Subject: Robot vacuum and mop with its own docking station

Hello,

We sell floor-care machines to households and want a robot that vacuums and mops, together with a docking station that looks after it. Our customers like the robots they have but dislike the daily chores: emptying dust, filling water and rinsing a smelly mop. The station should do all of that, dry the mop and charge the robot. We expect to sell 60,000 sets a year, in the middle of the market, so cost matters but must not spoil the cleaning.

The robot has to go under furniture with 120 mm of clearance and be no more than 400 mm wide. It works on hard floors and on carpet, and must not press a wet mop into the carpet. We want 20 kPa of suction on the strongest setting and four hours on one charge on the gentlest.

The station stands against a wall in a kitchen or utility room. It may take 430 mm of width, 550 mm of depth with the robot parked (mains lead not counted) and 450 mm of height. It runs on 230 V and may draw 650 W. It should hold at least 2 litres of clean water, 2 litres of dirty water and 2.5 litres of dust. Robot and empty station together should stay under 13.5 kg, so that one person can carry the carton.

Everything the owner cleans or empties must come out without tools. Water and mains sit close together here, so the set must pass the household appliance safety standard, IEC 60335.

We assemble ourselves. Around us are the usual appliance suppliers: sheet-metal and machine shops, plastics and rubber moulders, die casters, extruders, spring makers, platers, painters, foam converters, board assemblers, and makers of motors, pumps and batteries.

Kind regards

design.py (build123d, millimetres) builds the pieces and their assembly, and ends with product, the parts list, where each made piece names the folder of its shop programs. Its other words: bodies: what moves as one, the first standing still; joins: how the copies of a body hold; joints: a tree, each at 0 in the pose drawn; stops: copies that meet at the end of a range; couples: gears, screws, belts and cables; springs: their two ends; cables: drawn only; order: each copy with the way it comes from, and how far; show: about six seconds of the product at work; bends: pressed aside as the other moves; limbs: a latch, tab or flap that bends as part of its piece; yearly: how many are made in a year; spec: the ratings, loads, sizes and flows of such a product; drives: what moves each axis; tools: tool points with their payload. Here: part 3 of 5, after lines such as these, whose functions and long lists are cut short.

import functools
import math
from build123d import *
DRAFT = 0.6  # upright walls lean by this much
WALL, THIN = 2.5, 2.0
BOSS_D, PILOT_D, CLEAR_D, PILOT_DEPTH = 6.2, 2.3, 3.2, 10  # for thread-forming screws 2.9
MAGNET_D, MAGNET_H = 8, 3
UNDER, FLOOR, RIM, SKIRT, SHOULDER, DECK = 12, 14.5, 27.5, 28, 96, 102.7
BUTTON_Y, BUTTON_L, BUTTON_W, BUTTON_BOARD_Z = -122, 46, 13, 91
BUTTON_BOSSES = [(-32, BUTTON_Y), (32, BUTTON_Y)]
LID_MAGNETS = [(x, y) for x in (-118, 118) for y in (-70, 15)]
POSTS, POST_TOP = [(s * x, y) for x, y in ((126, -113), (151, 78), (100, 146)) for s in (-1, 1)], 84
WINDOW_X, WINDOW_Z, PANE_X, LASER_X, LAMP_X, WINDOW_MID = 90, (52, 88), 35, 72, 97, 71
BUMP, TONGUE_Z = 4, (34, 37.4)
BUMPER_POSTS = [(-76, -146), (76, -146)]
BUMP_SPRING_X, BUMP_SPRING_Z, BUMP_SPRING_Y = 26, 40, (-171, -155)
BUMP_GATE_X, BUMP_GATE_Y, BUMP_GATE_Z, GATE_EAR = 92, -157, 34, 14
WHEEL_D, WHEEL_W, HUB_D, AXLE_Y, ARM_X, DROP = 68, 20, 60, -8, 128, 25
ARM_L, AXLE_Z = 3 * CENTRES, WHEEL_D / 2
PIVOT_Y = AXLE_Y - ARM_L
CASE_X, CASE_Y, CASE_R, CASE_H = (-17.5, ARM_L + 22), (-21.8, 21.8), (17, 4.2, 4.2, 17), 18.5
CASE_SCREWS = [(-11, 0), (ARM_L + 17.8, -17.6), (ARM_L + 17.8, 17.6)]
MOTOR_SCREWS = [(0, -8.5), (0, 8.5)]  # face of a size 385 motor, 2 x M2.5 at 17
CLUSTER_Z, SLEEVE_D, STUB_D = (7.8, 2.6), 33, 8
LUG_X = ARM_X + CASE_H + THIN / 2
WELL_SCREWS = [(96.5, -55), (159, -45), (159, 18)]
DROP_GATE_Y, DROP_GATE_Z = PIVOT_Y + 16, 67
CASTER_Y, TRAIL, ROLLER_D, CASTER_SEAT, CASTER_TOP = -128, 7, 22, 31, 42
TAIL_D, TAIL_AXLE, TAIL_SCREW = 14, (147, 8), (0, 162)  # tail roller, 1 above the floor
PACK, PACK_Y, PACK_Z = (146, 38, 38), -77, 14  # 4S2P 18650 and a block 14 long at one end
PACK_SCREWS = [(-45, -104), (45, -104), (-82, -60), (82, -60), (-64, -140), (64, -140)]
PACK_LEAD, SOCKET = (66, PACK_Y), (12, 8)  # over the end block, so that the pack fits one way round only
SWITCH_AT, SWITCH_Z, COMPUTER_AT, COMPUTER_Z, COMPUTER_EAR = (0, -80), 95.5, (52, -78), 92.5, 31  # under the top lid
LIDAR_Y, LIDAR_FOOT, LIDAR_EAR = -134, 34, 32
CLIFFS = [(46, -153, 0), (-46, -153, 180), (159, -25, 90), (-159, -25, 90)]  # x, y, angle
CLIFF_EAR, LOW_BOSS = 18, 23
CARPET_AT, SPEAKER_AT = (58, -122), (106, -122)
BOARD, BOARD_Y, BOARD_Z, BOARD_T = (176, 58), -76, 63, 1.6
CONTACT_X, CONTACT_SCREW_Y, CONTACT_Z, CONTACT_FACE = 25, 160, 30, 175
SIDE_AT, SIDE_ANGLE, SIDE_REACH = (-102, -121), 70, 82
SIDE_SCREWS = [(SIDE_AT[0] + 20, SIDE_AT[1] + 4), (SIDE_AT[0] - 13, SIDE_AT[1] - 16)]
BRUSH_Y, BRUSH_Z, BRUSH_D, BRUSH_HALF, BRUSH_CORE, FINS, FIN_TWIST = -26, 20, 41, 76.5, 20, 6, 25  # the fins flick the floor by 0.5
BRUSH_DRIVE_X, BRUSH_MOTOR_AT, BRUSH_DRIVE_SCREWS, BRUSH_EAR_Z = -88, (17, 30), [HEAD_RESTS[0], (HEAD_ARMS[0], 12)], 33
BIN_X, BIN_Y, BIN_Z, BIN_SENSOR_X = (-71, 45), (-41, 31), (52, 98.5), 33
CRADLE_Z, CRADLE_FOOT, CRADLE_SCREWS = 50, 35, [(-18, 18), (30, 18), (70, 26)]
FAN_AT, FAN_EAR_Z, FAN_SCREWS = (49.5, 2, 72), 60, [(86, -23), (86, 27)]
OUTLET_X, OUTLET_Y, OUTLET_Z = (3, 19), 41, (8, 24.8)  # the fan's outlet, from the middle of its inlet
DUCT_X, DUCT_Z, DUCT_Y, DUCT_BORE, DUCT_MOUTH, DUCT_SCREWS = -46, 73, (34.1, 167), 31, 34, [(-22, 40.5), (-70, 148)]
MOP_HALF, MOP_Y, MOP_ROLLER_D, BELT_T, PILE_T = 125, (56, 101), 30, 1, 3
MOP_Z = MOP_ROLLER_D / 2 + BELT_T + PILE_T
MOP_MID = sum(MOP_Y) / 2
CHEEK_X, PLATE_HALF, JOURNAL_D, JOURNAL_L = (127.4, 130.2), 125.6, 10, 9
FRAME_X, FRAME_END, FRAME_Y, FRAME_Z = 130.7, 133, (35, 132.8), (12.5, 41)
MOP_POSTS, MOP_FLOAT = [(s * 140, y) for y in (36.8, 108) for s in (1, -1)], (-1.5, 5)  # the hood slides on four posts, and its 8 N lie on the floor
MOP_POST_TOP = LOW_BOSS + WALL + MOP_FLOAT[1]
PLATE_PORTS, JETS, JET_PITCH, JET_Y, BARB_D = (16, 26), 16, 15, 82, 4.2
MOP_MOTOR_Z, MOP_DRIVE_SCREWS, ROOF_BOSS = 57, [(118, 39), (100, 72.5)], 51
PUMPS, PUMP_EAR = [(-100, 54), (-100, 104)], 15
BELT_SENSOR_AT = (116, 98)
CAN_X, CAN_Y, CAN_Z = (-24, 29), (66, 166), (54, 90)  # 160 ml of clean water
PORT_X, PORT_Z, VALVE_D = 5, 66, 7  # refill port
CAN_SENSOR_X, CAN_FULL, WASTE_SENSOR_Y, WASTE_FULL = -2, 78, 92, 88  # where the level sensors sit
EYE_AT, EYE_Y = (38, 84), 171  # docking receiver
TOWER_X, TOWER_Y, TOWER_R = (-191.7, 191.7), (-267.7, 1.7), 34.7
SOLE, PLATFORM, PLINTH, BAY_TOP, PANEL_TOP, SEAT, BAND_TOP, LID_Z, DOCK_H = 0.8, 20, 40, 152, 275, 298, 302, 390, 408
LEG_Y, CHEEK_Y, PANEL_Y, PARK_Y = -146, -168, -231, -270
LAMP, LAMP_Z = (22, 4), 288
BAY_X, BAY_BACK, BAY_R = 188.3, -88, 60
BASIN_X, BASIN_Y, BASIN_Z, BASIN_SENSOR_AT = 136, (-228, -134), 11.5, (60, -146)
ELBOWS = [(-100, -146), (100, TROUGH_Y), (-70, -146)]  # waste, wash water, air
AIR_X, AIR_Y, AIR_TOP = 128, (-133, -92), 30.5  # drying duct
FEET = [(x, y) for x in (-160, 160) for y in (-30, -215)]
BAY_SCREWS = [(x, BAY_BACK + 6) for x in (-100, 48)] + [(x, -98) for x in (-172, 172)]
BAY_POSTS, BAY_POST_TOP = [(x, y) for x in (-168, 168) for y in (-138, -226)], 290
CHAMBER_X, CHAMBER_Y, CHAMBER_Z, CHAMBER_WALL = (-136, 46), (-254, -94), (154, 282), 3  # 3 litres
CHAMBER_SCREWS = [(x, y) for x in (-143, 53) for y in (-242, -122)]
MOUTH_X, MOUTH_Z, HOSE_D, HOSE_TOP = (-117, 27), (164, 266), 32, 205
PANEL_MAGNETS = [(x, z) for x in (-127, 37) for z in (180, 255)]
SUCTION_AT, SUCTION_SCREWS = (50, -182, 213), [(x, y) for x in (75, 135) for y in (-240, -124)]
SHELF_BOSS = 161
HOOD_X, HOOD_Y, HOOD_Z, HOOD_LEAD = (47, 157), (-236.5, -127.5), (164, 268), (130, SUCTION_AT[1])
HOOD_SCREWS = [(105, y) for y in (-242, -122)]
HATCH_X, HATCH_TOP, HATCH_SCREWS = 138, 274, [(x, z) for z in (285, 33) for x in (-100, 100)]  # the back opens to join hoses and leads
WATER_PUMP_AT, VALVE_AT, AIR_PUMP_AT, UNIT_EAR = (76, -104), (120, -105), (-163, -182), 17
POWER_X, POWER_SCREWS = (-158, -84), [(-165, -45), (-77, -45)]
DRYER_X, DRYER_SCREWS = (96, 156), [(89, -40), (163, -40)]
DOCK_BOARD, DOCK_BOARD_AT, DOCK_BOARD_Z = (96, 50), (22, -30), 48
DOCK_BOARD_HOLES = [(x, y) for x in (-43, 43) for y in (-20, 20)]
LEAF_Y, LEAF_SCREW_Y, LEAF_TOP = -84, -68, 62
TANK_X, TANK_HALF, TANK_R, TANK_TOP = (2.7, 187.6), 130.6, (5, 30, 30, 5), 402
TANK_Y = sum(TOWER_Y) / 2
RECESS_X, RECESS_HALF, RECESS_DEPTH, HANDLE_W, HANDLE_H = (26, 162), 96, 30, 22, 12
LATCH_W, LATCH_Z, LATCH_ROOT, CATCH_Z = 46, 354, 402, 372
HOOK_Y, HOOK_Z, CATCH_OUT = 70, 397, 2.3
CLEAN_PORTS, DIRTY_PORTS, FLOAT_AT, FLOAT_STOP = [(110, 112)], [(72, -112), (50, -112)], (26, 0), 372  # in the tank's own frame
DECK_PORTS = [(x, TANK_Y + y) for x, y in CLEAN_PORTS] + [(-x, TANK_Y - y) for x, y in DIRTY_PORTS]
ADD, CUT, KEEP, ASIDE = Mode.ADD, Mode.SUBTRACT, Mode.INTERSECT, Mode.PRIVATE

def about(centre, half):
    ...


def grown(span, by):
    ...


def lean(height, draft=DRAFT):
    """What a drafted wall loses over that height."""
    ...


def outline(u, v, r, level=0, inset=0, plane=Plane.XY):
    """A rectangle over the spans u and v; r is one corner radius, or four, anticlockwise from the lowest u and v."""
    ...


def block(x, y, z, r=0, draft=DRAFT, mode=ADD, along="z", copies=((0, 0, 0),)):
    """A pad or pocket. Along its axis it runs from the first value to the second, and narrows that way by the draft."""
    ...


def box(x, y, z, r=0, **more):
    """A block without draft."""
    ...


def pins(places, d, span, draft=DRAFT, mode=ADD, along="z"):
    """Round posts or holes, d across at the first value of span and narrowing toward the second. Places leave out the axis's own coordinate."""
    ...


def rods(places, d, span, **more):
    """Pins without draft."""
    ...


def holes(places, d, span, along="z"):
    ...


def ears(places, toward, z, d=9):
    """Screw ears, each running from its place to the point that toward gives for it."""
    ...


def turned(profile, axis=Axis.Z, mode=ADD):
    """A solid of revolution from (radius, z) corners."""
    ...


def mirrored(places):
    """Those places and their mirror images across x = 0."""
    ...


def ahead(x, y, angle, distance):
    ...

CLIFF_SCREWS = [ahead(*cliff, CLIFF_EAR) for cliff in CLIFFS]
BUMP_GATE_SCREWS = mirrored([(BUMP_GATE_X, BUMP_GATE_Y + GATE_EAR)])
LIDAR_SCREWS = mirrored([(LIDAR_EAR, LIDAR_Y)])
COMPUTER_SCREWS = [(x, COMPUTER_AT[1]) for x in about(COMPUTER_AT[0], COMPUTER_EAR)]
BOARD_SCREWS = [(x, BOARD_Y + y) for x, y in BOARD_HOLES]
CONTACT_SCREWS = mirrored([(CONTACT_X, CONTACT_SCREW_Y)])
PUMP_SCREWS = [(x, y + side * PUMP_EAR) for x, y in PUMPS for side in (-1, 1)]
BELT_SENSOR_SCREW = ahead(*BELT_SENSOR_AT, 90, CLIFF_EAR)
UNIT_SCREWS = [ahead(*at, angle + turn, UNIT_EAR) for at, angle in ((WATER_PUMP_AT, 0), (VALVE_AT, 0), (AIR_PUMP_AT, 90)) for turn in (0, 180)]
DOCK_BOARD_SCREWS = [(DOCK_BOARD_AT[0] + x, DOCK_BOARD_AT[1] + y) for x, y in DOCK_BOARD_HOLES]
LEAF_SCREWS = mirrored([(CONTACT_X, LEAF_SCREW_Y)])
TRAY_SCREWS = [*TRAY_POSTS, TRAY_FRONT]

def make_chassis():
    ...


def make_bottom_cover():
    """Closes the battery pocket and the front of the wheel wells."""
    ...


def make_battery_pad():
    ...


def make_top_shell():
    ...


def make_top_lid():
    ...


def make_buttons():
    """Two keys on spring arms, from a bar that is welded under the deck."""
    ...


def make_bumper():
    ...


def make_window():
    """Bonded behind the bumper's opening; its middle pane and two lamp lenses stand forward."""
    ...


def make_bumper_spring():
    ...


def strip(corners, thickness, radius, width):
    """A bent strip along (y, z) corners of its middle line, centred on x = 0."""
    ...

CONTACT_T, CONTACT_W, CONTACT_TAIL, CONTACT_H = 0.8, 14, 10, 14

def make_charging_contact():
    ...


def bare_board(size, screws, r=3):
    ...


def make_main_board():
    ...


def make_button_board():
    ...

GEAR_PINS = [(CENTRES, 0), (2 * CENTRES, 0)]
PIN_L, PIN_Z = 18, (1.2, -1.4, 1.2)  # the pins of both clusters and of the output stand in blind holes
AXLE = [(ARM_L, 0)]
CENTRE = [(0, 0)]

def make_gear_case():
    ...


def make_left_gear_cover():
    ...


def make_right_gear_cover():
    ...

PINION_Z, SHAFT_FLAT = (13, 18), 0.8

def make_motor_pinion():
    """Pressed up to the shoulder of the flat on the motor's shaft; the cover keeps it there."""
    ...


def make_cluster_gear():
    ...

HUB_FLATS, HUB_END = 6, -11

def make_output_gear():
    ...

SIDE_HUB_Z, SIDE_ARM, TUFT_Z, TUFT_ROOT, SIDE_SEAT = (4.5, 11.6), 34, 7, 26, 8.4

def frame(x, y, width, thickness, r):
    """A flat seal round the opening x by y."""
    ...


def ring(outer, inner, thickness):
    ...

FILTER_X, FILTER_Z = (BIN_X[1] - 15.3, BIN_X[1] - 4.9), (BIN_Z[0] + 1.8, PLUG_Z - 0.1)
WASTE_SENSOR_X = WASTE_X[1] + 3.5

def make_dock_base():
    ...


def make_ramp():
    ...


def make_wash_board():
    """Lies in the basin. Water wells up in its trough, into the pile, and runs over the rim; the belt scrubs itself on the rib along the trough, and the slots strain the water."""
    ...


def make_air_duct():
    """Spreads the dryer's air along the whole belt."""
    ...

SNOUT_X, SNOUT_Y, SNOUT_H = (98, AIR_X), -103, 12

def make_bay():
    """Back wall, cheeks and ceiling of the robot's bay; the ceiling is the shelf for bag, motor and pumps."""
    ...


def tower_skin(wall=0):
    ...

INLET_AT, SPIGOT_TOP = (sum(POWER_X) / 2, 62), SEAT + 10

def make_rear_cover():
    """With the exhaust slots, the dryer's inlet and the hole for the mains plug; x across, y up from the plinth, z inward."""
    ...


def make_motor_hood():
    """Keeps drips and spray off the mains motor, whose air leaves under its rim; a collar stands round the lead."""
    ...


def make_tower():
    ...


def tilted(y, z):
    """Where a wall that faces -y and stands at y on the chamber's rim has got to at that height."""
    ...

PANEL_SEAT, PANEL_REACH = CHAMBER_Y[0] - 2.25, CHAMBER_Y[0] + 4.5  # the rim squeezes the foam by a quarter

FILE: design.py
def make_front_panel():
    """Closes the bag chamber with the rim on its back; six ribs with sloping tips locate it in the chamber's mouth."""
    with BuildPart() as ribs:
        depth = (TOWER_Y[0], PANEL_REACH)
        block(about(0, 0.9), depth, about(0, 6), along="y", copies=[(x, 0, z) for x in grown(MOUTH_X, -25) for z in MOUTH_Z])
        block(about(0, 6), depth, about(sum(MOUTH_Z) / 2, 0.9), along="y", copies=[(x, 0, 0) for x in MOUTH_X])
        loft([outline(MOUTH_Z, MOUTH_X, 0, y, inset, Plane.ZX) for y, inset in ((TOWER_Y[0], 0), (PANEL_REACH - 2.5, 0.2), (PANEL_REACH, 2.2))], ruled=True, mode=KEEP)
        add(tower_skin(1), mode=KEEP)
    with BuildPart() as back:
        block(grown(MOUTH_X, 2.8), (TOWER_Y[0], PANEL_SEAT + 2), grown(MOUTH_Z, 4.2), 6, along="y")
        block(grown(MOUTH_X, 1.3), (PANEL_SEAT + 2, TOWER_Y[0]), grown(MOUTH_Z, 2.7), 4.5, mode=CUT, along="y")
        add(tower_skin(1), mode=KEEP)
        with Locations(Location((0, PANEL_SEAT, CHAMBER_Z[0]), (-DRAFT, 0, 0))):
            Box(400, 20, 400, align=(Align.CENTER, Align.MIN, Align.CENTER), mode=CUT)
    with BuildPart() as part:
        add(tower_skin())
        add(tower_skin(WALL), mode=CUT)
        block(about(0, 220), (PANEL_Y - 2, -280), (BAY_TOP + 0.1, PANEL_TOP - 0.3), mode=KEEP, along="y")
        add([back.part, ribs.part])
        for x, z in PANEL_MAGNETS:
            face = tilted(CHAMBER_Y[0], z) - 0.5
            pins([(x, z)], 11.4, (TOWER_Y[0] + lean(z - PLINTH) + 1.5, face), along="y")
            holes([(x, z)], MAGNET_D + 0.1, (face - MAGNET_H, face), "y")
            pins([(x, z)], 6, (face - MAGNET_H, TOWER_Y[0] + lean(z - PLINTH) + WALL), mode=CUT, along="y")
    return part.part


def chamber_skin(wall=0):
    with BuildPart() as part:
        block(grown(CHAMBER_X, -wall), grown(CHAMBER_Y, -wall), (CHAMBER_Z[0], CHAMBER_Z[1] - wall), CHAMBER_WALL + 1 - wall)
    return part.part


def chamber_ports(reach=1):
    """Mouth and magnet seats in front, dust inlet behind, air outlet toward the motor."""
    with BuildPart() as front:
        box(MOUTH_X, (CHAMBER_Y[0] - reach, CHAMBER_Y[0] + 5), MOUTH_Z, 3, along="y")
        rods(PANEL_MAGNETS, MAGNET_D + 0.1, (CHAMBER_Y[0] - reach, CHAMBER_Y[0] + 5), along="y")
    with BuildPart() as rear:
        rods([(DUCT_X, HOSE_TOP)], HOSE_D, (CHAMBER_Y[1] - 5, CHAMBER_Y[1] + reach), along="y")
    with BuildPart() as side:
        box((CHAMBER_X[1] - 6, CHAMBER_X[1] + reach), about(SUCTION_AT[1], 16), about(0, 2.5), 1.5, along="x", copies=[(0, 0, SUCTION_AT[2] + 8 * k) for k in range(-2, 3)])
    return front.part, rear.part, side.part


def make_bag_chamber():
    with BuildPart() as part:
        add(chamber_skin())
        ears(CHAMBER_SCREWS, lambda x, y: (max(CHAMBER_X[0], min(x, CHAMBER_X[1])), y), (SHELF_BOSS, SHELF_BOSS + WALL))
        add(chamber_skin(CHAMBER_WALL), mode=CUT)
        # two ribs keep the full bag off the outlet
        block((CHAMBER_X[1] - 13, CHAMBER_X[1] - 1.7), about(0, 1.5), (CHAMBER_Z[1] - CHAMBER_WALL, SUCTION_AT[2] - 18), copies=[(0, y, 0) for y in about(SUCTION_AT[1], 20)])
        holes(CHAMBER_SCREWS, CLEAR_D, (SHELF_BOSS, SHELF_BOSS + WALL))
        add(chamber_ports(), mode=CUT)
    return part.part


COLLAR_Y, COLLAR_HALF, COLLAR_TOP, CARRIER_Z = (-105, -102), 32, HOSE_TOP + 22, (MOUTH_Z[0], MOUTH_Z[0] + THIN)


def make_bag_carrier():
    """A drawer: the bag's collar drops into its rails outside the dock, and it pushes the collar onto the hose and draws it off."""
    x, y, floor = grown(MOUTH_X, -0.6), (PANEL_REACH + 1, COLLAR_Y[1] + 2.4), CARRIER_Z[1]
    with BuildPart() as part:
        block(x, y, (floor + 9, CARRIER_Z[0]), 3)
        chamfer(part.faces().sort_by(Axis.Z)[0].edges(), 1.4)
        block(grown(x, -THIN), grown(y, -THIN), (floor + 9, floor), 1, mode=CUT)
        block(about(sum(x) / 2, 25), (y[0], y[0] + 2.3), (floor, floor + 24))  # pull
        block(about(DUCT_X, COLLAR_HALF + 2.6), (COLLAR_Y[0] - 2.6, y[1] + 0.3), (floor, COLLAR_TOP - 4))
        block(about(DUCT_X, COLLAR_HALF + 0.7), grown(COLLAR_Y, 0.7), (COLLAR_TOP - 4, floor), mode=CUT)
        block(about(DUCT_X, COLLAR_HALF - 4), about(COLLAR_Y[0] - 2, 3), (COLLAR_TOP - 4, floor), mode=CUT)
        block(about(DUCT_X, HOSE_D / 2 + 1.5), about(y[1], 4), (COLLAR_TOP - 4, HOSE_TOP - HOSE_D / 2 - 1), mode=CUT)
    return part.part


def make_chamber_seal():
    return frame(grown(CHAMBER_X, -3), grown(CHAMBER_Y, -3), 4, 3, 1)


def make_panel_seal():
    return frame(MOUTH_X, grown(MOUTH_Z, 1.4), 3.5, 3, 3)


def make_motor_seal():
    return ring(70, 54, 6.5)


def make_port_seal():
    """A tapered spigot on the hose's cuff; it finds the robot's duct from 4.5 aside, and its thin wall is squeezed by 0.2."""
    with BuildPart() as part:
        turned([(HOSE_D / 2 - 0.45, 0), (17.2, 0), (17.2, 3.6), (14.7, 3.6), (14.35, 17.3), (12.4, 23), (11.4, 23), (13.2, 17), (13.4, 2.4), (HOSE_D / 2 - 0.45, 2.4)])
    return part.part


def make_nozzle():
    """Its tip opens the robot's port valve; z = 0 on the back of the bay's wall, +z toward the robot."""
    with BuildPart() as part:
        turned([(1.5, -12), (2.65, -12), (2.8, -2), (7, -2), (7, 0), (3.95, 0), (3.95, 4), (3.2, 4.5), (2.2, 14.5), (1.95, 19.5), (1.6, 21), (1, 21)])
    return part.part


LEAF_T, LEAF_R, LEAF_W, LEAF_TAIL, LEAF_LIP, LEAF_PRESS = 0.3, 1.2, 10, 9, 9, 0.1
LEAF_LEAN = 12  # free, the leaf leans this far toward the robot, which pushes it back 3.6 at 1.6 N
LEAF_NOSE = PARK_Y + CONTACT_FACE - LEAF_PRESS + LEAF_T / 2 - LEAF_SCREW_Y
LEAF_BACK, LEAF_H = LEAF_Y - LEAF_SCREW_Y, LEAF_TOP - PLINTH
LEAF = [(LEAF_TAIL, LEAF_T / 2), (LEAF_BACK, LEAF_T / 2), (LEAF_BACK, LEAF_H), (LEAF_NOSE, LEAF_H), (LEAF_NOSE, LEAF_H - LEAF_LIP)]


def make_dock_contact():
    with BuildPart() as part:
        add(strip(LEAF, LEAF_T, LEAF_R, LEAF_W))
        holes(CENTRE, CLEAR_D, (0, LEAF_T))
    return part.part


def make_dock_board():
    return bare_board(DOCK_BOARD, DOCK_BOARD_HOLES)


# Tanks and lids: origin on the dock's middle plane at the tank's mid-depth, +x outboard
TANK_SPAN, TANK_WALL, TANK_DRAFT = about(0, TANK_HALF), 3, 0.7
TANK_FLOOR = SEAT + TANK_WALL

CLEAN_PIPE, DIRTY_PIPE, VENT_D = SEAT + 18, LID_Z - 2, 2.5


def tank_skin(wall=0):
    with BuildPart() as part:
        block(grown(TANK_X, -wall), grown(TANK_SPAN, -wall), (TANK_TOP, SEAT + wall), tuple(r - wall for r in TANK_R), TANK_DRAFT)
    return part.part


def dock_tank(ports, pipe_top):
    """A smoked tank with pipes over the deck's spigots, a post for the float, the latch's ramped catch and two lugs that the lid hooks on."""
    add(tank_skin())
    root, tip = TANK_X[1] - 1.2, TANK_X[1] + CATCH_OUT
    with BuildSketch(Plane.XZ) as catch:
        Polygon((root, CATCH_Z - 2), (tip, CATCH_Z - 2), (tip, CATCH_Z - 1.2), (root, CATCH_Z + 3.6), align=None)
    extrude(catch.sketch, 14, both=True)
    box((TANK_X[0] - CATCH_OUT, TANK_X[0] + 1), about(0, 10), about(HOOK_Z, 1.5), copies=[(0, side * HOOK_Y, 0) for side in (1, -1)])
    add(tank_skin(TANK_WALL), mode=CUT)
    pins(ports, 16.4, (TANK_FLOOR, pipe_top))
    pins(ports, 12.2, (SEAT, pipe_top), mode=CUT)
    pins([FLOAT_AT], 11, (TANK_FLOOR, FLOAT_STOP))
    pins([FLOAT_AT], 7.4, (SEAT, FLOAT_STOP - THIN), mode=CUT)


def make_clean_tank():
    with BuildPart() as part:
        dock_tank(CLEAN_PORTS, CLEAN_PIPE)
        holes([(0, HOOK_Z)], VENT_D, about(TANK_X[0], 4), "x")  # lets air in behind the lid's skirt as the pump draws
    return part.part


def make_dirty_tank():
    with BuildPart() as part:
        dock_tank(DIRTY_PORTS, DIRTY_PIPE)
    return part.part


def make_suction_bell():
    """Stands on three ribs over the clean tank's pipe, so that the pump draws the tank down to its floor."""
    roof = CLEAN_PIPE + 5 - TANK_FLOOR
    with BuildPart() as part:
        pins(CENTRE, 25, (1.5, roof + 1.5))
        pins(CENTRE, 22, (1.5, roof), mode=CUT)
        with BuildSketch(Plane.XY.offset(roof)):
            with PolarLocations(9.8, 3, 60):
                Rectangle(3.55, 1.8)
        extrude(amount=roof, dir=(0, 0, -1), taper=DRAFT)
    return part.part


def make_float_cap():
    """Bonded over the post's tip, so that the float stays in the tank when it is tipped out."""
    bore = 5.55 - lean(FLOAT_STOP - TANK_FLOOR)
    with BuildPart() as part:
        turned([(0, THIN), (9.95, THIN), (10, 0), (6.4, 0), (6.3, -5), (bore + 0.06, -5), (bore, 0), (0, 0)])
    return part.part


def make_spigot_seal():
    """Only its thin fin touches the tank's pipe, so that an empty tank seats by its weight."""
    with BuildPart() as part:
        turned([(3.9, 0), (5.1, 0), (5.2, 4), (6.25, 4.2), (6.25, 4.6), (5.2, 4.8), (4.8, 8), (3.9, 8)])
    return part.part


LID_X, LID_SPAN, LID_R = grown(TANK_X, 2.5), about(0, TANK_HALF + 2.5), tuple(r + 2.5 for r in TANK_R)


def lid_windows(reach=1):
    """The latch's window, its thumb recess and the two slits that let it bend outboard, and the two hook windows inboard."""
    with BuildPart() as latch:
        box((LID_X[1] - 2.8, LID_X[1] + 1.5 + reach), about(0, 14.3), about(CATCH_Z + 0.9, 3), along="x")
        box((LID_X[1] - 0.3, LID_X[1] + 1.5 + reach), about(0, LATCH_W / 2 - 6), (LATCH_Z + 4, CATCH_Z - 5), 2, along="x")
        box((LID_X[1] - 2.8, LID_X[1] + 1.5 + reach), about(0, 0.6), (LID_Z, LATCH_ROOT), copies=[(0, side * (LATCH_W / 2 + 0.6), 0) for side in (1, -1)])
    with BuildPart() as hooks:
        box((LID_X[0] - reach, LID_X[0] + 2.6), about(0, 10.3), about(HOOK_Z + 0.2, 1.8), along="x", copies=[(0, side * HOOK_Y, 0) for side in (1, -1)])
    return latch.part, hooks.part


def scoop(wall=0):
    """The finger recess."""
    with BuildPart() as part:
        block(grown(RECESS_X, wall), about(0, RECESS_HALF + wall), (DOCK_H - wall / 2, DOCK_H - RECESS_DEPTH - wall), 16 + wall, 3)
        fillet(part.faces().sort_by(Axis.Z)[0].edges(), 13 + wall)
    return part.part


def make_tank_lid():
    under, bed = DOCK_H - WALL, DOCK_H - HANDLE_H
    with BuildPart() as latch:
        block((LID_X[1] - 2, LID_X[1] + 0.6), about(0, LATCH_W / 2), (LID_Z, LATCH_Z))
        fillet(latch.faces().sort_by(Axis.Z)[0].edges().filter_by(Axis.X), 6)
    with BuildPart() as part:
        block(LID_X, LID_SPAN, (LID_Z, DOCK_H), LID_R)
        chamfer(part.faces().sort_by(Axis.Z)[-1].edges(), 2)
        # grip ridge along front and back, and the latch
        box((LID_X[0] + 9, LID_X[1] - 33), grown(LID_SPAN, 1.5), (LID_Z, LID_Z + 3))
        add(latch.part)
        block(grown(LID_X, -2), grown(LID_SPAN, -2), (LID_Z, under), tuple(r - 2 for r in LID_R), mode=CUT)
        # an inner skirt props the tank's rim against the vacuum
        block(grown(TANK_X, -3.5), grown(TANK_SPAN, -3.5), (under, TANK_TOP - 7), tuple(r - 3.5 for r in TANK_R), 1)
        block(grown(TANK_X, -5.2), grown(TANK_SPAN, -5.2), (TANK_TOP - 7, under), tuple(r - 4 for r in TANK_R), mode=CUT)
        add(scoop(WALL))
        block(grown(RECESS_X, 12), about(0, HANDLE_W / 2 + 2.3), (under, bed - WALL), 4)
        add(scoop(), mode=CUT)
        block(grown(RECESS_X, 9.8), about(0, HANDLE_W / 2 + 0.3), (DOCK_H, bed), 0.5, mode=CUT)
        add(lid_windows(), mode=CUT)
    return part.part


def make_tank_handle():
    """Welded into the lid's two pockets, so that no hole pierces the sealed tank."""
    bed = DOCK_H - HANDLE_H
    with BuildPart() as part:
        block(grown(RECESS_X, 9.4), about(0, HANDLE_W / 2), (bed, DOCK_H))
        fillet(part.faces().sort_by(Axis.Z)[-1].edges().filter_by(Axis.X), 5)
        block(grown(RECESS_X, 7.8), about(0, HANDLE_W / 2 - 2.4), (bed, DOCK_H - 2.6), mode=CUT)
        block(grown(RECESS_X, 8), about(0, 0.8), (DOCK_H - 2.6, bed))
    return part.part


LID_SEAL_T = 4.7  # closed-cell foam, squeezed to 3.5


def make_lid_seal():
    return frame(grown(TANK_X, -3.4), grown(TANK_SPAN, -3.4), 3.7, LID_SEAL_T, tuple(r - 3.4 for r in TANK_R))


def pan_screw(d, length, head_d, head_h, point):
    with BuildPart() as part:
        turned([(0, head_h), (0.32 * head_d, head_h), (head_d / 2, 0.55 * head_h), (head_d / 2, 0), (d / 2, 0), (d / 2, point[0] - length), (point[1] / 2, -length), (0, -length)])
        with Locations((0, 0, head_h)), PolarLocations(0, 2, 0, 180):
            Box(0.5 * head_d, 0.12 * head_d, head_h, mode=CUT)
    return part.part


def make_screw():
    return pan_screw(2.9, 9.5, 5.5, 2.4, (2.3, 0.6))


def make_motor_screw():
    return pan_screw(2.5, 5, 5, 2.1, (0.3, 1.9))


def make_washer():
    return ring(12, CLEAR_D, 1)


def dowel(d, length, edge=0.3):
    with BuildPart() as part:
        rods(CENTRE, d, (0, length))
        chamfer(part.edges().filter_by(GeomType.CIRCLE), edge)
    return part.part


def make_gear_pin():
    return dowel(3, PIN_L)


def make_caster_pin():
    return dowel(3, 24)


def make_magnet():
    return dowel(MAGNET_D, MAGNET_H, 0.15)


def make_foot():
    with BuildPart() as part:
        turned([(0, 0), (6, 0), (5.05, -2), (0, -2)])
    return part.part


def make_bearing_inner():
    return ring(10.6, 8, 5)


def make_bearing_outer():
    return ring(16, 11, 5)


def make_wheel_motor():
    """Size 385 can with the encoder's board on its tail."""
    with BuildPart() as part:
        rods(CENTRE, 27.7, (-38, 0))
        rods(CENTRE, 10, (0, 2))
        rods(CENTRE, 12, (-40, -38))
        rods(CENTRE, 26, (-41.2, -40))
        box((8, 11.5), about(0, 5.5), (-45, -41.2))
        holes(CENTRE, 23, (-33, -6))
        holes(CENTRE, 2.35, (-42, 2))
        holes(MOTOR_SCREWS, 2.5, (-4.5, 0))
    return part.part


def make_wheel_rotor():
    with BuildPart() as part:
        rods(CENTRE, 2.3, (-44.5, PINION_Z[1]))
        box((SHAFT_FLAT, 2), about(0, 2), PINION_Z, mode=CUT)
        rods(CENTRE, 22, (-32.8, -6.2))
        rods(CENTRE, 14, (-44.5, -42))
    return part.part


def offset_gearbox(motor_at, radii, x):
    with BuildSketch(Plane.YZ.offset(x[0])) as sketch:
        with BuildLine():
            way = math.atan2(motor_at[1], motor_at[0])
            open_by = math.acos((radii[0] - radii[1]) / math.hypot(*motor_at))
            small, large = [[ahead(*centre, math.degrees(way + turn), r) for turn in (open_by, tip, -open_by)] for centre, r, tip in (((0, 0), radii[0], math.pi), (motor_at, radii[1], 0))]
            ThreePointArc(*small)
            ThreePointArc(*large)
            Line(small[0], large[0])
            Line(small[2], large[2])
        make_face()
    extrude(sketch.sketch, x[1] - x[0], dir=(1, 0, 0))


BRUSH_DRIVE_AT, MOP_DRIVE_AT = (BRUSH_DRIVE_X, BRUSH_Y, BRUSH_Z), (FRAME_END + 3.5, MOP_Y[0], MOP_Z)


def seen_from(origin, places):
    return [(x - origin[0], y - origin[1]) for x, y in places]


def make_brush_drive():
    motor, screws, z = (BRUSH_MOTOR_AT[0] - BRUSH_Y, BRUSH_MOTOR_AT[1] - BRUSH_Z), seen_from(BRUSH_DRIVE_AT, BRUSH_DRIVE_SCREWS), BRUSH_EAR_Z - BRUSH_Z
    with BuildPart() as part:
        offset_gearbox(motor, (9, 14.5), (-11, 0))
        rods([motor], 27.7, (0, 45), along="x")
        ears(screws, lambda x, y: (x, y + 34) if x < 0 else (x - 9, y), (z, z + WALL), 8)
        holes(screws, CLEAR_D, (z, z + WALL))
        holes(CENTRE, 6.1, (-9, 0), "x")
        holes(CENTRE, 12.4, (-3.5, 0), "x")
    return part.part


def make_brush_drive_shaft():
    """Its coupling gives way on a spring as the brush goes in, and snaps over the tang at the first turn."""
    with BuildPart() as part:
        rods(CENTRE, 6, (-9, 0.1), along="x")
        rods(CENTRE, 12, (0.1, 4.4), along="x")
        chamfer(part.faces().sort_by(Axis.X)[-1].edges(), 3)
        box((0.9, 5), about(0, 1.6), about(0, 7), mode=CUT)
    return part.part


def make_mop_drive():
    motor, screws, z = (0, MOP_MOTOR_Z - MOP_Z), seen_from(MOP_DRIVE_AT, MOP_DRIVE_SCREWS), ROOF_BOSS - MOP_Z
    with BuildPart() as part:
        offset_gearbox(motor, (9.5, 13), (0, 11))
        rods([motor], 24.4, (-54, 0), along="x")
        ears(screws, lambda x, y: (x, math.copysign(8, y)), (z, z + WALL), 8)
        holes(screws, CLEAR_D, (z, z + WALL))
        holes(CENTRE, 8.1, (0, 9), "x")
        holes(CENTRE, 14.4, (0, 4), "x")
    return part.part


def make_mop_drive_shaft():
    """Its coupling gives way on a spring as the cassette goes in, and snaps over the tang at the first turn."""
    with BuildPart() as part:
        rods(CENTRE, 8, (-0.1, 9), along="x")
        rods(CENTRE, 14, (-5.7, -0.1), along="x")
        chamfer(part.faces().sort_by(Axis.X)[0].edges(), 3.5)
        box((-6, -1.5), about(0, 2.1), about(0, 8), mode=CUT)
    return part.part


def make_side_drive():
    screws, z = seen_from(SIDE_AT, SIDE_SCREWS), LOW_BOSS - FLOOR
    with BuildPart() as part:
        rods(CENTRE, 30, (0, 15.5))
        rods(CENTRE, 24.4, (15.5, 43))
        ears(screws, lambda x, y: (x / 2, y / 2), (z, z + WALL), 8)
        holes(screws, CLEAR_D, (z, z + WALL))
        holes(CENTRE, 8.1, (0, 8))
    return part.part


def make_side_drive_shaft():
    with BuildPart() as part:
        rods(CENTRE, 8, (SIDE_HUB_Z[1] + 0.1, FLOOR + 8))
        box(about(0, 2.7), about(0, 2.7), (SIDE_SEAT, SIDE_HUB_Z[1] + 0.1))
        # the button that holds the hub
        turned([(0, TUFT_Z - 1.7), (1.6, TUFT_Z - 1.7), (2.35, TUFT_Z - 0.9), (2.35, TUFT_Z - 0.5), (2, TUFT_Z), (2, SIDE_SEAT + 1), (0, SIDE_SEAT + 1)])
    return part.part


def make_tuft():
    with BuildPart() as part:
        rods([(0, TUFT_Z)], 3, (TUFT_ROOT, SIDE_ARM + 0.5), along="x")
        with BuildSketch(Plane.YZ.offset(SIDE_ARM + 0.5)), Locations((0, TUFT_Z)):
            Ellipse(2, 0.7)
        with BuildSketch(Plane.YZ.offset(SIDE_REACH)), Locations((0, 0.6)):
            Ellipse(4.5, 0.5)
        loft()
    return part.part


def make_fan():
    screws, z = seen_from(FAN_AT, FAN_SCREWS), FAN_EAR_Z - FAN_AT[2]
    with BuildPart() as part:
        rods(CENTRE, 54, (0, 22), along="x")
        rods(CENTRE, 36, (22, 47), along="x")
        box(grown(OUTLET_X, THIN), (0, OUTLET_Y), grown(OUTLET_Z, THIN))
        ears(screws, lambda x, y: (x, y / 4), (z, z + WALL), 8)
        holes(screws, CLEAR_D, (z, z + WALL))
        holes(CENTRE, 50, (2, 20), "x")
        holes(CENTRE, 28, (0, 2), "x")
        holes(CENTRE, 4.05, (20, 42), "x")
        box(OUTLET_X, (2, OUTLET_Y), OUTLET_Z, mode=CUT)
        box((0, 2), about(0, 0.6), about(0, 15), copies=[(0, y, 0) for y in (-7, 0, 7)])  # finger guard
    return part.part


def make_impeller():
    with BuildPart() as part:
        rods(CENTRE, 46, (17.5, 19), along="x")
        rods(CENTRE, 4, (12, 42), along="x")
        with BuildSketch(Plane.YZ.offset(9.5)):
            with PolarLocations(15.5, 9):
                Rectangle(15, 1.2, rotation=40)
        extrude(amount=8)
    return part.part


def make_laser_base():
    with BuildPart() as part:
        rods(CENTRE, 52, (14, 24))
        box(about(0, 1), about(0, 5), (0, 22), copies=[(side * 26.8, 0, 0) for side in (1, -1)])
        box(about(0, 27), about(0, 5), (16, 22))
        box(about(0, 5), about(0, 5), (0, WALL), 1, copies=[(side * (LIDAR_EAR - 0.5), 0, 0) for side in (1, -1)])
        holes(mirrored([(LIDAR_EAR, 0)]), CLEAR_D, (0, WALL))
        holes(CENTRE, 12.1, (16, 24))
    return part.part


def make_laser_head():
    with BuildPart() as part:
        rods(CENTRE, 46, (24.4, 46))
        chamfer(part.faces().sort_by(Axis.Z)[-1].edges(), 2)
        rods(CENTRE, 12, (16, 24.4))
        holes([(-7, 36), (7, 36)], 9, (-24, -17), "y")
    return part.part


def make_floor_sensor():
    high = LOW_BOSS - UNDER
    with BuildPart() as part:
        box(about(0, 11), about(0, 4), (0, high), 1)
        box((-11, CLIFF_EAR + 4), about(0, 4), (high, high + WALL), 1)
        box(about(0, 4), about(0, 2), (high + WALL, high + 6))
        holes([(CLIFF_EAR, 0)], CLEAR_D, (high, high + WALL))
        holes([(-4.5, 0), (4.5, 0)], 5, (0, 2))
    return part.part


def make_light_gate():
    with BuildPart() as part:
        box(about(0, 6.5), (0, 10), (0, 5.5))
        box(about(0, 4), (9, GATE_EAR + 4), (0, WALL), 1)
        box(about(0, 2), (0, 7), (0, 5.5), mode=CUT)
        holes([(0, GATE_EAR)], CLEAR_D, (0, WALL))
    return part.part


def make_bin_sensor():
    """Looks through the clear bin at the filter; without both, the fan stays off."""
    with BuildPart() as part:
        box(about(0, 5), about(0, 2), (0, 8), 0.5)
        holes([(-2, 4), (2, 4)], 2.6, (1.5, 2), "y")
    return part.part


def make_fill_lamp():
    with BuildPart() as part:
        box(about(0, 3), about(0, 3), (0, 4), 1)
    return part.part


def make_main_switch():
    """Snaps into a 19.2 x 13 cut-out; z = 0 under its flange."""
    with BuildPart() as part:
        box(about(0, 10.5), about(0, 7.5), (0, 2), 1)
        box(about(0, 9.55), about(0, 6.45), (-12, 0))
        box(about(0, 0.4), about(0, 2.4), (-18, -12), copies=[(x, 0, 0) for x in (-3.5, 3.5)])
        with BuildSketch(Plane.XZ):
            Polygon((-7.5, 2), (7.5, 2), (7.5, 5.5), (0, 3), (-7.5, 2.6), align=None)
            Polygon((-9.5, -7), (9.5, -7), (10.1, -THIN - 0.05), (-10.1, -THIN - 0.05), align=None)
        extrude(amount=5, both=True)
    return part.part


def make_computer():
    with BuildPart() as part:
        box(about(0, COMPUTER_EAR - 5), about(0, 18), (-WALL, 5.5), 2)
        box(about(0, COMPUTER_EAR + 4), about(0, 4), (-WALL, 0), 3)
        holes(mirrored([(COMPUTER_EAR, 0)]), CLEAR_D, (-WALL, 0))
    return part.part


def make_carpet_sensor():
    with BuildPart() as part:
        turned([(0, -WALL), (5.9, -WALL), (5.9, 0), (9, 0), (9, 1.5), (7, 1.5), (7, 11), (0, 11)])
    return part.part


def make_speaker():
    with BuildPart() as part:
        turned([(0, 2.5), (10, 1), (10, 0), (14, 0), (14, 3), (8, 6), (8, 9), (0, 9)])
    return part.part


def make_line_laser():
    with BuildPart() as part:
        box(about(0, 6), (0, 12), about(0, 12), 1, along="y")
        box(about(0, 3.46), (-3.8, 0), about(0, 9.96), 2, along="y")
    return part.part


def make_infrared_eye():
    with BuildPart() as part:
        turned([(0, 3), (3.95, 3), (3.95, 0), (5.5, 0), (5.5, -9), (0, -9)])
    return part.part


BLADES = (-4, 0, 4)


def make_battery():
    """Eight cells in a shrink sleeve; the block at one end holds the protection board and three blade contacts."""
    joint = PACK[0] / 2 - 14
    with BuildPart() as part:
        box((-PACK[0] / 2, joint), about(0, PACK[1] / 2), (0, PACK[2]), 9, along="x")
        box((joint, PACK[0] / 2), about(0, PACK[1] / 2), (0, PACK[2]), 4, along="x")
        box(about(0, 0.4), about(0, 2.5), (PACK[2] - 6, PACK[2]), mode=CUT, copies=[(PACK_LEAD[0] + x, 0, 0) for x in BLADES])
    return part.part


def make_battery_socket():
    """z = 0 on the roof of the battery pocket."""
    with BuildPart() as part:
        box(about(0, SOCKET[0] / 2 + 2), about(0, SOCKET[1] / 2 + 2), (0, 4), 1)
        box(about(0, SOCKET[0] / 2), about(0, SOCKET[1] / 2), (-WALL, 0))
        box(about(0, 0.4), about(0, 2), (-WALL - 5.5, -WALL), copies=[(x, 0, 0) for x in BLADES])
    return part.part


def make_filter():
    y = grown(BIN_Y, -2.5)
    with BuildPart() as part:
        box(FILTER_X, y, FILTER_Z, (0, 2, 2, 0))
        box((FILTER_X[0], FILTER_X[1] - 2), about(0, 0.9), grown(FILTER_Z, -4), mode=CUT, copies=[(0, sum(y) / 2 + 4 * k, 0) for k in range(-6, 7)])
    return part.part


def make_micro_pump():
    with BuildPart() as part:
        box((7, 25), about(0, 11), (-7, 15), 3, along="x")
        rods([(0, 4)], 20, (-25, 7), along="x")
        box(about(0, 4), about(0, PUMP_EAR + 4), (0, WALL), 3)
        holes([(0, -PUMP_EAR), (0, PUMP_EAR)], CLEAR_D, (0, WALL))
        rods([(16, -6), (16, 6)], 4, (15, 20))
    return part.part


def make_port_valve():
    """A grommet with a flange on each side of the wall and a funnel for the nozzle; z = 0 on the wall's outside."""
    with BuildPart() as part:
        turned([(2.1, 0), (5.2, -3), (6, -3), (6, 0), (VALVE_D / 2 + 0.1, 0), (VALVE_D / 2 + 0.1, THIN), (4.3, THIN), (4.3, THIN + 0.6), (2.4, 7), (1.8, 7)])
    return part.part


def make_vent_plug():
    with BuildPart() as part:
        turned([(0, 0.8), (4.5, 0.8), (4.5, 0), (3, 0), (3, -THIN), (3.5, -THIN), (2.8, -4), (0, -4)])
    return part.part


def make_water_sensor():
    with BuildPart() as part:
        box(about(0, 7), about(0, 5), (0, 3), 1)
    return part.part


def make_tank_valve():
    with BuildPart() as part:
        turned([(3, 0), (5.94, 0), (5.88, 6), (7.5, 6), (7.5, 8), (1, 8)])
    return part.part


def make_low_float():
    return ring(26, 14, 14)


def make_full_float():
    """A magnet in its foot, a stem, and a head that lifts it off its sensor when the tank is nearly full."""
    with BuildPart() as part:
        turned([(7, 0), (12, 0), (12, 5), (8.5, 5), (8.5, 50), (17, 50), (17, 64), (7, 64)])
    return part.part


STUB = 5.5  # the dock's hose stubs


def make_hose_clip():
    with BuildPart() as part:
        add(ring(STUB + 1.5, STUB - 0.1, 4))
        box(about(0, 0.4), (STUB / 2 + 0.4, STUB / 2 + 4), (0, 4), copies=[(x, 0, 0) for x in (-1.2, 1.2)])
    return part.part


def make_suction_motor():
    screws, z = seen_from(SUCTION_AT, SUCTION_SCREWS), SHELF_BOSS - SUCTION_AT[2]
    with BuildPart() as part:
        rods(CENTRE, 100, (0, 42), along="x")
        chamfer(part.edges().filter_by(GeomType.CIRCLE), 6)
        rods(CENTRE, 70, (42, 92), along="x")
        rods(CENTRE, 30, (92, 102), along="x")
        feet = [(x, 0, 0) for x, _ in screws[::2]]
        box(about(0, 6), about(0, screws[1][1] + 5), (z, z + WALL), 2, copies=feet)
        box(about(0, 5), about(0, 28), (z, -15), copies=feet)
        holes(screws, CLEAR_D, (z, z + WALL))
        holes(CENTRE, 50, (0, 14), "x")
    return part.part


def on_foot():
    box(about(0, UNIT_EAR + 4), about(0, 7), (0, WALL), 3)
    holes(mirrored([(UNIT_EAR, 0)]), CLEAR_D, (0, WALL))


def make_dock_pump():
    with BuildPart() as part:
        on_foot()
        rods(CENTRE, 24.4, (0, 36))
        box(about(0, 12.5), about(0, 12.5), (36, 58), 4)
        rods([(-6, 0), (6, 0)], STUB, (58, 66))
    return part.part


def make_diverter_valve():
    with BuildPart() as part:
        on_foot()
        box(about(0, 10), about(0, 9), (0, 28), 2)
        box(about(0, 12), about(0, 8), (28, 42), 3)
        rods([(-8, 0), (0, 0), (8, 0)], STUB, (42, 50))
    return part.part


def make_power_unit():
    with BuildPart() as part:
        box(POWER_X, (-74, -8), (PLINTH, 150), 3)
        ears(POWER_SCREWS, lambda x, y: (max(POWER_X[0], min(x, POWER_X[1])), y), (PLINTH, PLINTH + WALL))
        holes(POWER_SCREWS, CLEAR_D, (PLINTH, PLINTH + WALL))
        box(about(INLET_AT[0], 14), (-8, -2.5), about(INLET_AT[1], 10), 3, along="y")
        box(about(INLET_AT[0], 12.25), (-19.5, -2.5), about(INLET_AT[1], 8.15), 2, mode=CUT, along="y")  # IEC 60320 C18
        box(about(INLET_AT[0], 1), (-19.5, -4.5), about(INLET_AT[1], 2), copies=[(side * 7, 0, 0) for side in (1, -1)])
    return part.part


def make_dryer():
    with BuildPart() as part:
        box(DRYER_X, (-78, -16), (PLINTH, 75), 3)
        rods([(sum(DRYER_X) / 2, 95)], 60, (-46, -16), along="y")
        box(SNOUT_X, (SNOUT_Y, -74), (PLINTH, PLINTH + SNOUT_H))
        ears(DRYER_SCREWS, lambda x, y: (max(DRYER_X[0], min(x, DRYER_X[1])), y), (PLINTH, PLINTH + WALL))
        holes(DRYER_SCREWS, CLEAR_D, (PLINTH, PLINTH + WALL))
        holes([(sum(DRYER_X) / 2, 95)], 36, (-26, -16), "y")
        box(grown(SNOUT_X, -2), (SNOUT_Y + 2, -76), (PLINTH + 2, PLINTH + SNOUT_H - 2), mode=CUT)
        box(grown(SNOUT_X, -2), (SNOUT_Y + 2, AIR_Y[1] - 2), (PLINTH, PLINTH + 2), mode=CUT)
    return part.part


def make_elbow():
    with BuildPart() as part:
        rods(CENTRE, 5.9, (0, WALL))
        box(about(0, 4), about(0, 4), (-7.5, 0), 1)
        rods([(0, -4)], 5, (4, 14), along="y")
        holes(CENTRE, 3.6, (-5.8, WALL))
        holes([(0, -4)], 3.4, (0, 14), "y")
    return part.part


def make_dust_hose():
    low = PLATFORM + DUCT_Z
    with BuildPart() as part:
        with BuildLine():
            FilletPolyline((DUCT_X, BAY_BACK - 5.5, low), (DUCT_X, -34, low), (DUCT_X, -34, HOSE_TOP), (DUCT_X, CHAMBER_Y[1] - 17, HOSE_TOP), radius=40)
        with BuildSketch(Plane((DUCT_X, BAY_BACK - 5.5, low), z_dir=(0, 1, 0))):
            Circle(HOSE_D / 2 - 0.05)
            Circle(HOSE_D / 2 - 2, mode=CUT)
        sweep()
    return part.part


def make_dust_bag():
    x, y, z = grown(MOUTH_X, -4), (PANEL_REACH + 6, COLLAR_Y[0] - 4), (CARRIER_Z[1], MOUTH_Z[1] - 2)
    with BuildPart() as part:
        box(x, y, z, 12, along="y")
        rods([(DUCT_X, HOSE_TOP)], HOSE_D + 6, (y[1], COLLAR_Y[0]), along="y")
        box(about(DUCT_X, COLLAR_HALF), COLLAR_Y, (z[0], COLLAR_TOP), 4, along="y")
        box(grown(x, -1), grown(y, -1), grown(z, -1), 11, mode=CUT, along="y")
        holes([(DUCT_X, HOSE_TOP)], HOSE_D + 4, (y[1] - 1, COLLAR_Y[0]), "y")
        holes([(DUCT_X, HOSE_TOP)], HOSE_D - 0.8, COLLAR_Y, "y")
    return part.part


def make_level_sensor():
    with BuildPart() as part:
        box(about(0, 5), about(0, 8), (-4, 0), 1)
    return part.part


def make_status_lamp():
    with BuildPart() as part:
        box(about(0, LAMP[0] / 2 + 3), (0, 6), about(0, 4), 1, along="y")
        box(about(0, LAMP[0] / 2 - 0.04), (-2.8, 0), about(0, LAMP[1] / 2 - 0.04), 1.5, along="y")
    return part.part


# ---- Places
ROBOT = Pos(0, PARK_Y, PLATFORM)
UP, DOWN, LEFT, RIGHT, FRONT, BACK = (0, 0, 1), (0, 0, -1), (1, 0, 0), (-1, 0, 0), (0, -1, 0), (0, 1, 0)  # as the robot sees them
SIDES = {"left": 1, "right": -1}


def facing(at, way, x_dir=None):
    """The place at which a piece's z points that way."""
    return Plane(at, x_dir or ((0, 1, 0) if way[0] else (1, 0, 0)), way).location


def on(places, z, way=UP, frame=ROBOT):
    return [frame * facing((x, y, z), way) for x, y in places]


ARMS = [ROBOT * facing((side * ARM_X, PIVOT_Y, AXLE_Z), (side, 0, 0)) for side in SIDES.values()]
BRUSH = ROBOT * facing((0, BRUSH_Y, BRUSH_Z), LEFT)
BRUSH_ENDS = [ROBOT * facing((side * BRUSH_HALF, BRUSH_Y, BRUSH_Z), (side, 0, 0)) for side in SIDES.values()]
SIDE_BRUSH = ROBOT * Pos(*SIDE_AT) * Rot(0, 0, SIDE_ANGLE)
CASTER = ROBOT * Pos(0, CASTER_Y)
MOP = ROBOT * facing((0, MOP_MID, MOP_Z), LEFT)
TANKS = [Pos(0, TANK_Y), Pos(0, TANK_Y) * Rot(0, 0, 180)]
DOCK = Location()
HATCH = Pos(0, TOWER_Y[1], PLINTH) * Rot(90 + DRAFT, 0, 0)
LAMP_Y, LAMP_TURN = -160.9, 18.3  # on the window's back
FILL_LAMPS = [ROBOT * facing((side * LAMP_X, LAMP_Y, WINDOW_MID + 3), (*ahead(0, 0, 90 + side * LAMP_TURN, 1), 0), UP) for side in SIDES.values()]
roller_place = lambda side, y, x: ROBOT * facing((side * x, y, MOP_Z), (side, 0, 0))
back_of_bay = lambda z: BAY_BACK - lean(z - PLINTH)
NOZZLE = facing((PORT_X, back_of_bay(PLATFORM + PORT_Z - 7), PLATFORM + PORT_Z), FRONT)
WATER_SENSORS = [
    ROBOT * facing((CAN_SENSOR_X, CAN_Y[0] + lean(CAN_FULL - 5 - CAN_Z[0]), CAN_FULL), FRONT),
    ROBOT * facing((WASTE_SENSOR_X - lean(5), WASTE_SENSOR_Y, WASTE_FULL), RIGHT),
    facing((*BASIN_SENSOR_AT, BASIN_Z - WALL), DOWN),
]
HOSE_CLIPS = [
    *on([(x, WATER_PUMP_AT[1]) for x in about(WATER_PUMP_AT[0], 6)], SHELF_BOSS + 60, frame=DOCK), *on([(VALVE_AT[0] + x, VALVE_AT[1]) for x in (-8, 0, 8)], SHELF_BOSS + 44, frame=DOCK),
    NOZZLE * Pos(0, 0, -7), *on(DECK_PORTS, SEAT - WALL - 7, frame=DOCK),
]

SCREWS = {
    **{f"{name} case": on(CASE_SCREWS, CASE_H + THIN, frame=arm) for name, arm in zip(SIDES, ARMS)},
    **{f"{name} wheel": on(AXLE, HUB_END - THIN, DOWN, arm) for name, arm in zip(SIDES, ARMS)},
    "cliff": on(CLIFF_SCREWS, LOW_BOSS + WALL),
    "side drive": on(SIDE_SCREWS, LOW_BOSS + WALL),
    "bump gate": on(BUMP_GATE_SCREWS, BUMP_GATE_Z + WALL),
    "contact": on(CONTACT_SCREWS, CONTACT_Z + CONTACT_T),
    "housing": on(mirrored(WELL_SCREWS), AXLE_Z + WALL),
    "drop gate": on(mirrored([(LUG_X, DROP_GATE_Y + GATE_EAR)]), DROP_GATE_Z + WALL),
    "brush drive": on(BRUSH_DRIVE_SCREWS, BRUSH_EAR_Z + WALL),
    "tail": on([TAIL_SCREW], UNDER - WALL, DOWN),
    "plate": [ROBOT * facing((side * (PLATE_HALF + THIN), MOP_MID, z), (side, 0, 0)) for side in (1, -1) for z in PLATE_PORTS],
    "mop drive": on(MOP_DRIVE_SCREWS, ROOF_BOSS + WALL),
    "frame": on(MOP_POSTS, MOP_POST_TOP + 1),
    "pump": on(PUMP_SCREWS, ROOF_BOSS + WALL),
    "belt sensor": on([BELT_SENSOR_SCREW], FRAME_Z[1] + LOW_BOSS - UNDER + WALL),
    "water tank": on(TRAY_SCREWS, CAN_Z[0]),
    "cradle": on(CRADLE_SCREWS, CRADLE_FOOT + WALL),
    "fan": on(FAN_SCREWS, FAN_EAR_Z + WALL),
    "duct": on(DUCT_SCREWS, DUCT_Z + WALL),
    "bumper": on(BUMPER_POSTS, TONGUE_Z[1] + 1.1),
    "laser": on(LIDAR_SCREWS, LIDAR_FOOT + WALL),
    "board": on(BOARD_SCREWS, BOARD_Z + BOARD_T),
    "button board": on(BUTTON_BOSSES, BUTTON_BOARD_Z - BOARD_T, DOWN),
    "computer": on(COMPUTER_SCREWS, COMPUTER_Z - WALL, DOWN),
    "shell": on(POSTS, POST_TOP - WALL, DOWN),
    "battery": on(PACK_SCREWS, UNDER - THIN, DOWN),
    "leaf": on(LEAF_SCREWS, PLINTH + LEAF_T, frame=DOCK),
    "power": on(POWER_SCREWS + DRYER_SCREWS, PLINTH + WALL, frame=DOCK),
    "dock board": on(DOCK_BOARD_SCREWS, DOCK_BOARD_Z + BOARD_T, frame=DOCK),
    "bay": on(BAY_SCREWS, PLINTH + WALL, frame=DOCK),
    "chamber": on(CHAMBER_SCREWS, SHELF_BOSS + WALL, frame=DOCK),
    "shelf": on(SUCTION_SCREWS + UNIT_SCREWS, SHELF_BOSS + WALL, frame=DOCK),
    "tower": on(BAY_POSTS, BAY_POST_TOP + WALL, frame=DOCK),
    "hood": on(HOOD_SCREWS, HOOD_Z[0] + WALL, frame=DOCK),
    "hatch": on([(x, z - PLINTH) for x, z in HATCH_SCREWS], -WALL, DOWN, HATCH),
}
MAGNETS = {
    "shell": on(LID_MAGNETS, DECK - 2 * MAGNET_H),
    "lid": on(LID_MAGNETS, DECK - MAGNET_H),
    "chamber": [facing((x, tilted(CHAMBER_Y[0], z) - 0.5, z), BACK) for x, z in PANEL_MAGNETS],
    "panel": [facing((x, tilted(CHAMBER_Y[0], z) - 0.5, z), FRONT) for x, z in PANEL_MAGNETS],
}


def copies(places, piece):
    return [place * piece for place in places]


def in_arms(places, z, piece):
    return copies([place for arm in ARMS for place in on(places, z, frame=arm)], piece)


if __name__ == "__main__":
    assembly = Compound(children=[
        DOCK * make_dock_base(),  # Dock base-1
        DOCK * make_ramp(),  # Ramp-1
        DOCK * make_wash_board(),  # Wash board-1
        DOCK * make_air_duct(),  # Air duct-1
        DOCK * make_bay(),  # Bay-1
        DOCK * make_tower(),  # Tower-1
        HATCH * make_rear_cover(),  # Rear cover-1
        DOCK * make_motor_hood(),  # Motor hood-1
        DOCK * make_front_panel(),  # Front panel-1
        DOCK * make_bag_chamber(),  # Bag chamber-1
        DOCK * make_bag_carrier(),  # Bag carrier-1
        Pos(0, 0, BAY_TOP) * make_chamber_seal(),  # Chamber seal-1
        Pos(0, CHAMBER_Y[0], CHAMBER_Z[0]) * Rot(90 - DRAFT, 0, 0) * Pos(0, -CHAMBER_Z[0]) * make_panel_seal(),  # Panel seal-1
        facing(SUCTION_AT, RIGHT) * make_motor_seal(),  # Motor seal-1
        facing((DUCT_X, back_of_bay(PLATFORM + DUCT_Z) - WALL - 0.2, PLATFORM + DUCT_Z), FRONT) * make_port_seal(),  # Port seal-1
        NOZZLE * make_nozzle(),  # Nozzle-1
        *copies(HOSE_CLIPS, make_hose_clip()),  # Hose clip
        *copies(WATER_SENSORS, make_water_sensor()),  # Water sensor
        *copies(on(LEAF_SCREWS, PLINTH, frame=DOCK), make_dock_contact()),  # Dock contact
        Pos(*DOCK_BOARD_AT, DOCK_BOARD_Z) * make_dock_board(),  # Dock board-1
        TANKS[0] * make_clean_tank(),  # Clean tank-1
        TANKS[1] * make_dirty_tank(),  # Dirty tank-1
        *copies(TANKS, make_tank_lid()),  # Tank lid
        *copies(TANKS, make_tank_handle()),  # Tank handle
        *copies([tank * Pos(0, 0, DOCK_H - WALL - LID_SEAL_T) for tank in TANKS], make_lid_seal()),  # Lid seal
        *copies(on(DECK_PORTS, SEAT, frame=DOCK), make_spigot_seal()),  # Spigot seal
        TANKS[0] * Pos(*FLOAT_AT, TANK_FLOOR) * make_low_float(),  # Low float-1
        TANKS[1] * Pos(*FLOAT_AT, TANK_FLOOR) * make_full_float(),  # Full float-1
        *copies([tank * Pos(*FLOAT_AT, FLOAT_STOP) for tank in TANKS], make_float_cap()),  # Float cap
        TANKS[0] * Pos(*CLEAN_PORTS[0], TANK_FLOOR) * make_suction_bell(),  # Suction bell-1
        TANKS[0] * Pos(*CLEAN_PORTS[0], SEAT + 12) * make_tank_valve(),  # Tank valve-1
        *copies([tank * Pos(*FLOAT_AT, SEAT - WALL) for tank in TANKS], make_level_sensor()),  # Level sensor
        Pos(SUCTION_AT) * make_suction_motor(),  # Suction motor-1
        *copies([Pos(*WATER_PUMP_AT, SHELF_BOSS), Location((*AIR_PUMP_AT, SHELF_BOSS), 90)], make_dock_pump()),  # Dock pump
        Pos(*VALVE_AT, SHELF_BOSS) * make_diverter_valve(),  # Diverter valve-1
        DOCK * make_power_unit(),  # Power unit-1
        DOCK * make_dryer(),  # Dryer-1
        DOCK * make_dust_hose(),  # Dust hose-1
        DOCK * make_dust_bag(),  # Dust bag-1
        *copies(on(ELBOWS, BASIN_Z - WALL, frame=DOCK), make_elbow()),  # Elbow
        *copies(on(FEET, 2, frame=DOCK), make_foot()),  # Foot
        Pos(0, TOWER_Y[0] + WALL + lean(LAMP_Z + 4 - PLINTH), LAMP_Z) * make_status_lamp(),  # Status lamp-1
        *copies([facing((EYE_AT[0], back_of_bay(PLATFORM + EYE_AT[1] - 5.5), PLATFORM + EYE_AT[1]), FRONT), ROBOT * facing((EYE_AT[0], EYE_Y, EYE_AT[1]), BACK)], make_infrared_eye()),  # Infrared eye
        ROBOT * make_chassis(),  # Chassis-1
        ROBOT * make_bottom_cover(),  # Bottom cover-1
        ROBOT * Pos(0, PACK_Y, UNDER) * make_battery_pad(),  # Battery pad-1
        ROBOT * Pos(0, PACK_Y, PACK_Z) * make_battery(),  # Battery-1
        ROBOT * Pos(*PACK_LEAD, PACK_Z + PACK[2] + WALL) * make_battery_socket(),  # Battery socket-1
        ROBOT * make_top_shell(),  # Top shell-1
        ROBOT * make_top_lid(),  # Top lid-1
        ROBOT * Pos(*SWITCH_AT, SWITCH_Z) * make_main_switch(),  # Main switch-1
        ROBOT * Pos(*COMPUTER_AT, COMPUTER_Z) * make_computer(),  # Computer-1
        ROBOT * Pos(0, BUTTON_Y) * make_buttons(),  # Buttons-1
        ROBOT * Pos(0, BUTTON_Y, BUTTON_BOARD_Z - BOARD_T) * make_button_board(),  # Button board-1
        ROBOT * Pos(0, BOARD_Y, BOARD_Z) * make_main_board(),  # Main board-1
        ROBOT * make_bumper(),  # Bumper-1
        ROBOT * make_window(),  # Window-1
        *copies(on(mirrored([(LASER_X, -165.2)]), WINDOW_MID), make_line_laser()),  # Line laser
        *copies(FILL_LAMPS, make_fill_lamp()),  # Fill lamp
        *copies([ROBOT * facing((side * BUMP_SPRING_X, BUMP_SPRING_Y[0], BUMP_SPRING_Z), BACK) for side in (1, -1)], make_bumper_spring()),  # Bumper spring
        *copies(on(mirrored([(BUMP_GATE_X, BUMP_GATE_Y)]), BUMP_GATE_Z) + on(mirrored([(LUG_X, DROP_GATE_Y)]), DROP_GATE_Z), make_light_gate()),  # Light gate
        *copies(on(CONTACT_SCREWS, CONTACT_Z), make_charging_contact()),  # Charging contact
        *copies([ROBOT * Location((x, y, UNDER), angle) for x, y, angle in CLIFFS] + [ROBOT * Location((*BELT_SENSOR_AT, FRAME_Z[1]), 90)], make_floor_sensor()),  # Floor sensor
        ROBOT * Pos(*CARPET_AT, FLOOR) * make_carpet_sensor(),  # Carpet sensor-1
        ROBOT * Pos(*SPEAKER_AT, FLOOR) * make_speaker(),  # Speaker-1
        ROBOT * Pos(0, LIDAR_Y, LIDAR_FOOT) * make_laser_base(),  # Laser base-1
        ROBOT * Pos(0, LIDAR_Y, LIDAR_FOOT) * make_laser_head(),  # Laser head-1
        *copies(ARMS, make_gear_case()),  # Gear case
        ARMS[0] * make_left_gear_cover(),  # Left gear cover-1
        ARMS[1] * make_right_gear_cover(),  # Right gear cover-1
        *copies(ARMS, make_wheel_motor()),  # Wheel motor
        *copies(ARMS, make_wheel_rotor()),  # Wheel rotor
        *in_arms(MOTOR_SCREWS, THIN, make_motor_screw()),  # Motor screw
        *in_arms(CENTRE, PINION_Z[0], make_motor_pinion()),  # Motor pinion
        *copies([arm * Pos(*place, z) for arm in ARMS for place, z in zip(GEAR_PINS, CLUSTER_Z)], make_cluster_gear()),  # Cluster gear
        *in_arms(AXLE, 0, make_output_gear()),  # Output gear
        *copies([arm * Pos(*place, z) for arm in ARMS for place, z in zip(GEAR_PINS + AXLE, PIN_Z)], make_gear_pin()),  # Gear pin
        *in_arms(AXLE, -5, make_bearing_inner()),  # Bearing inner
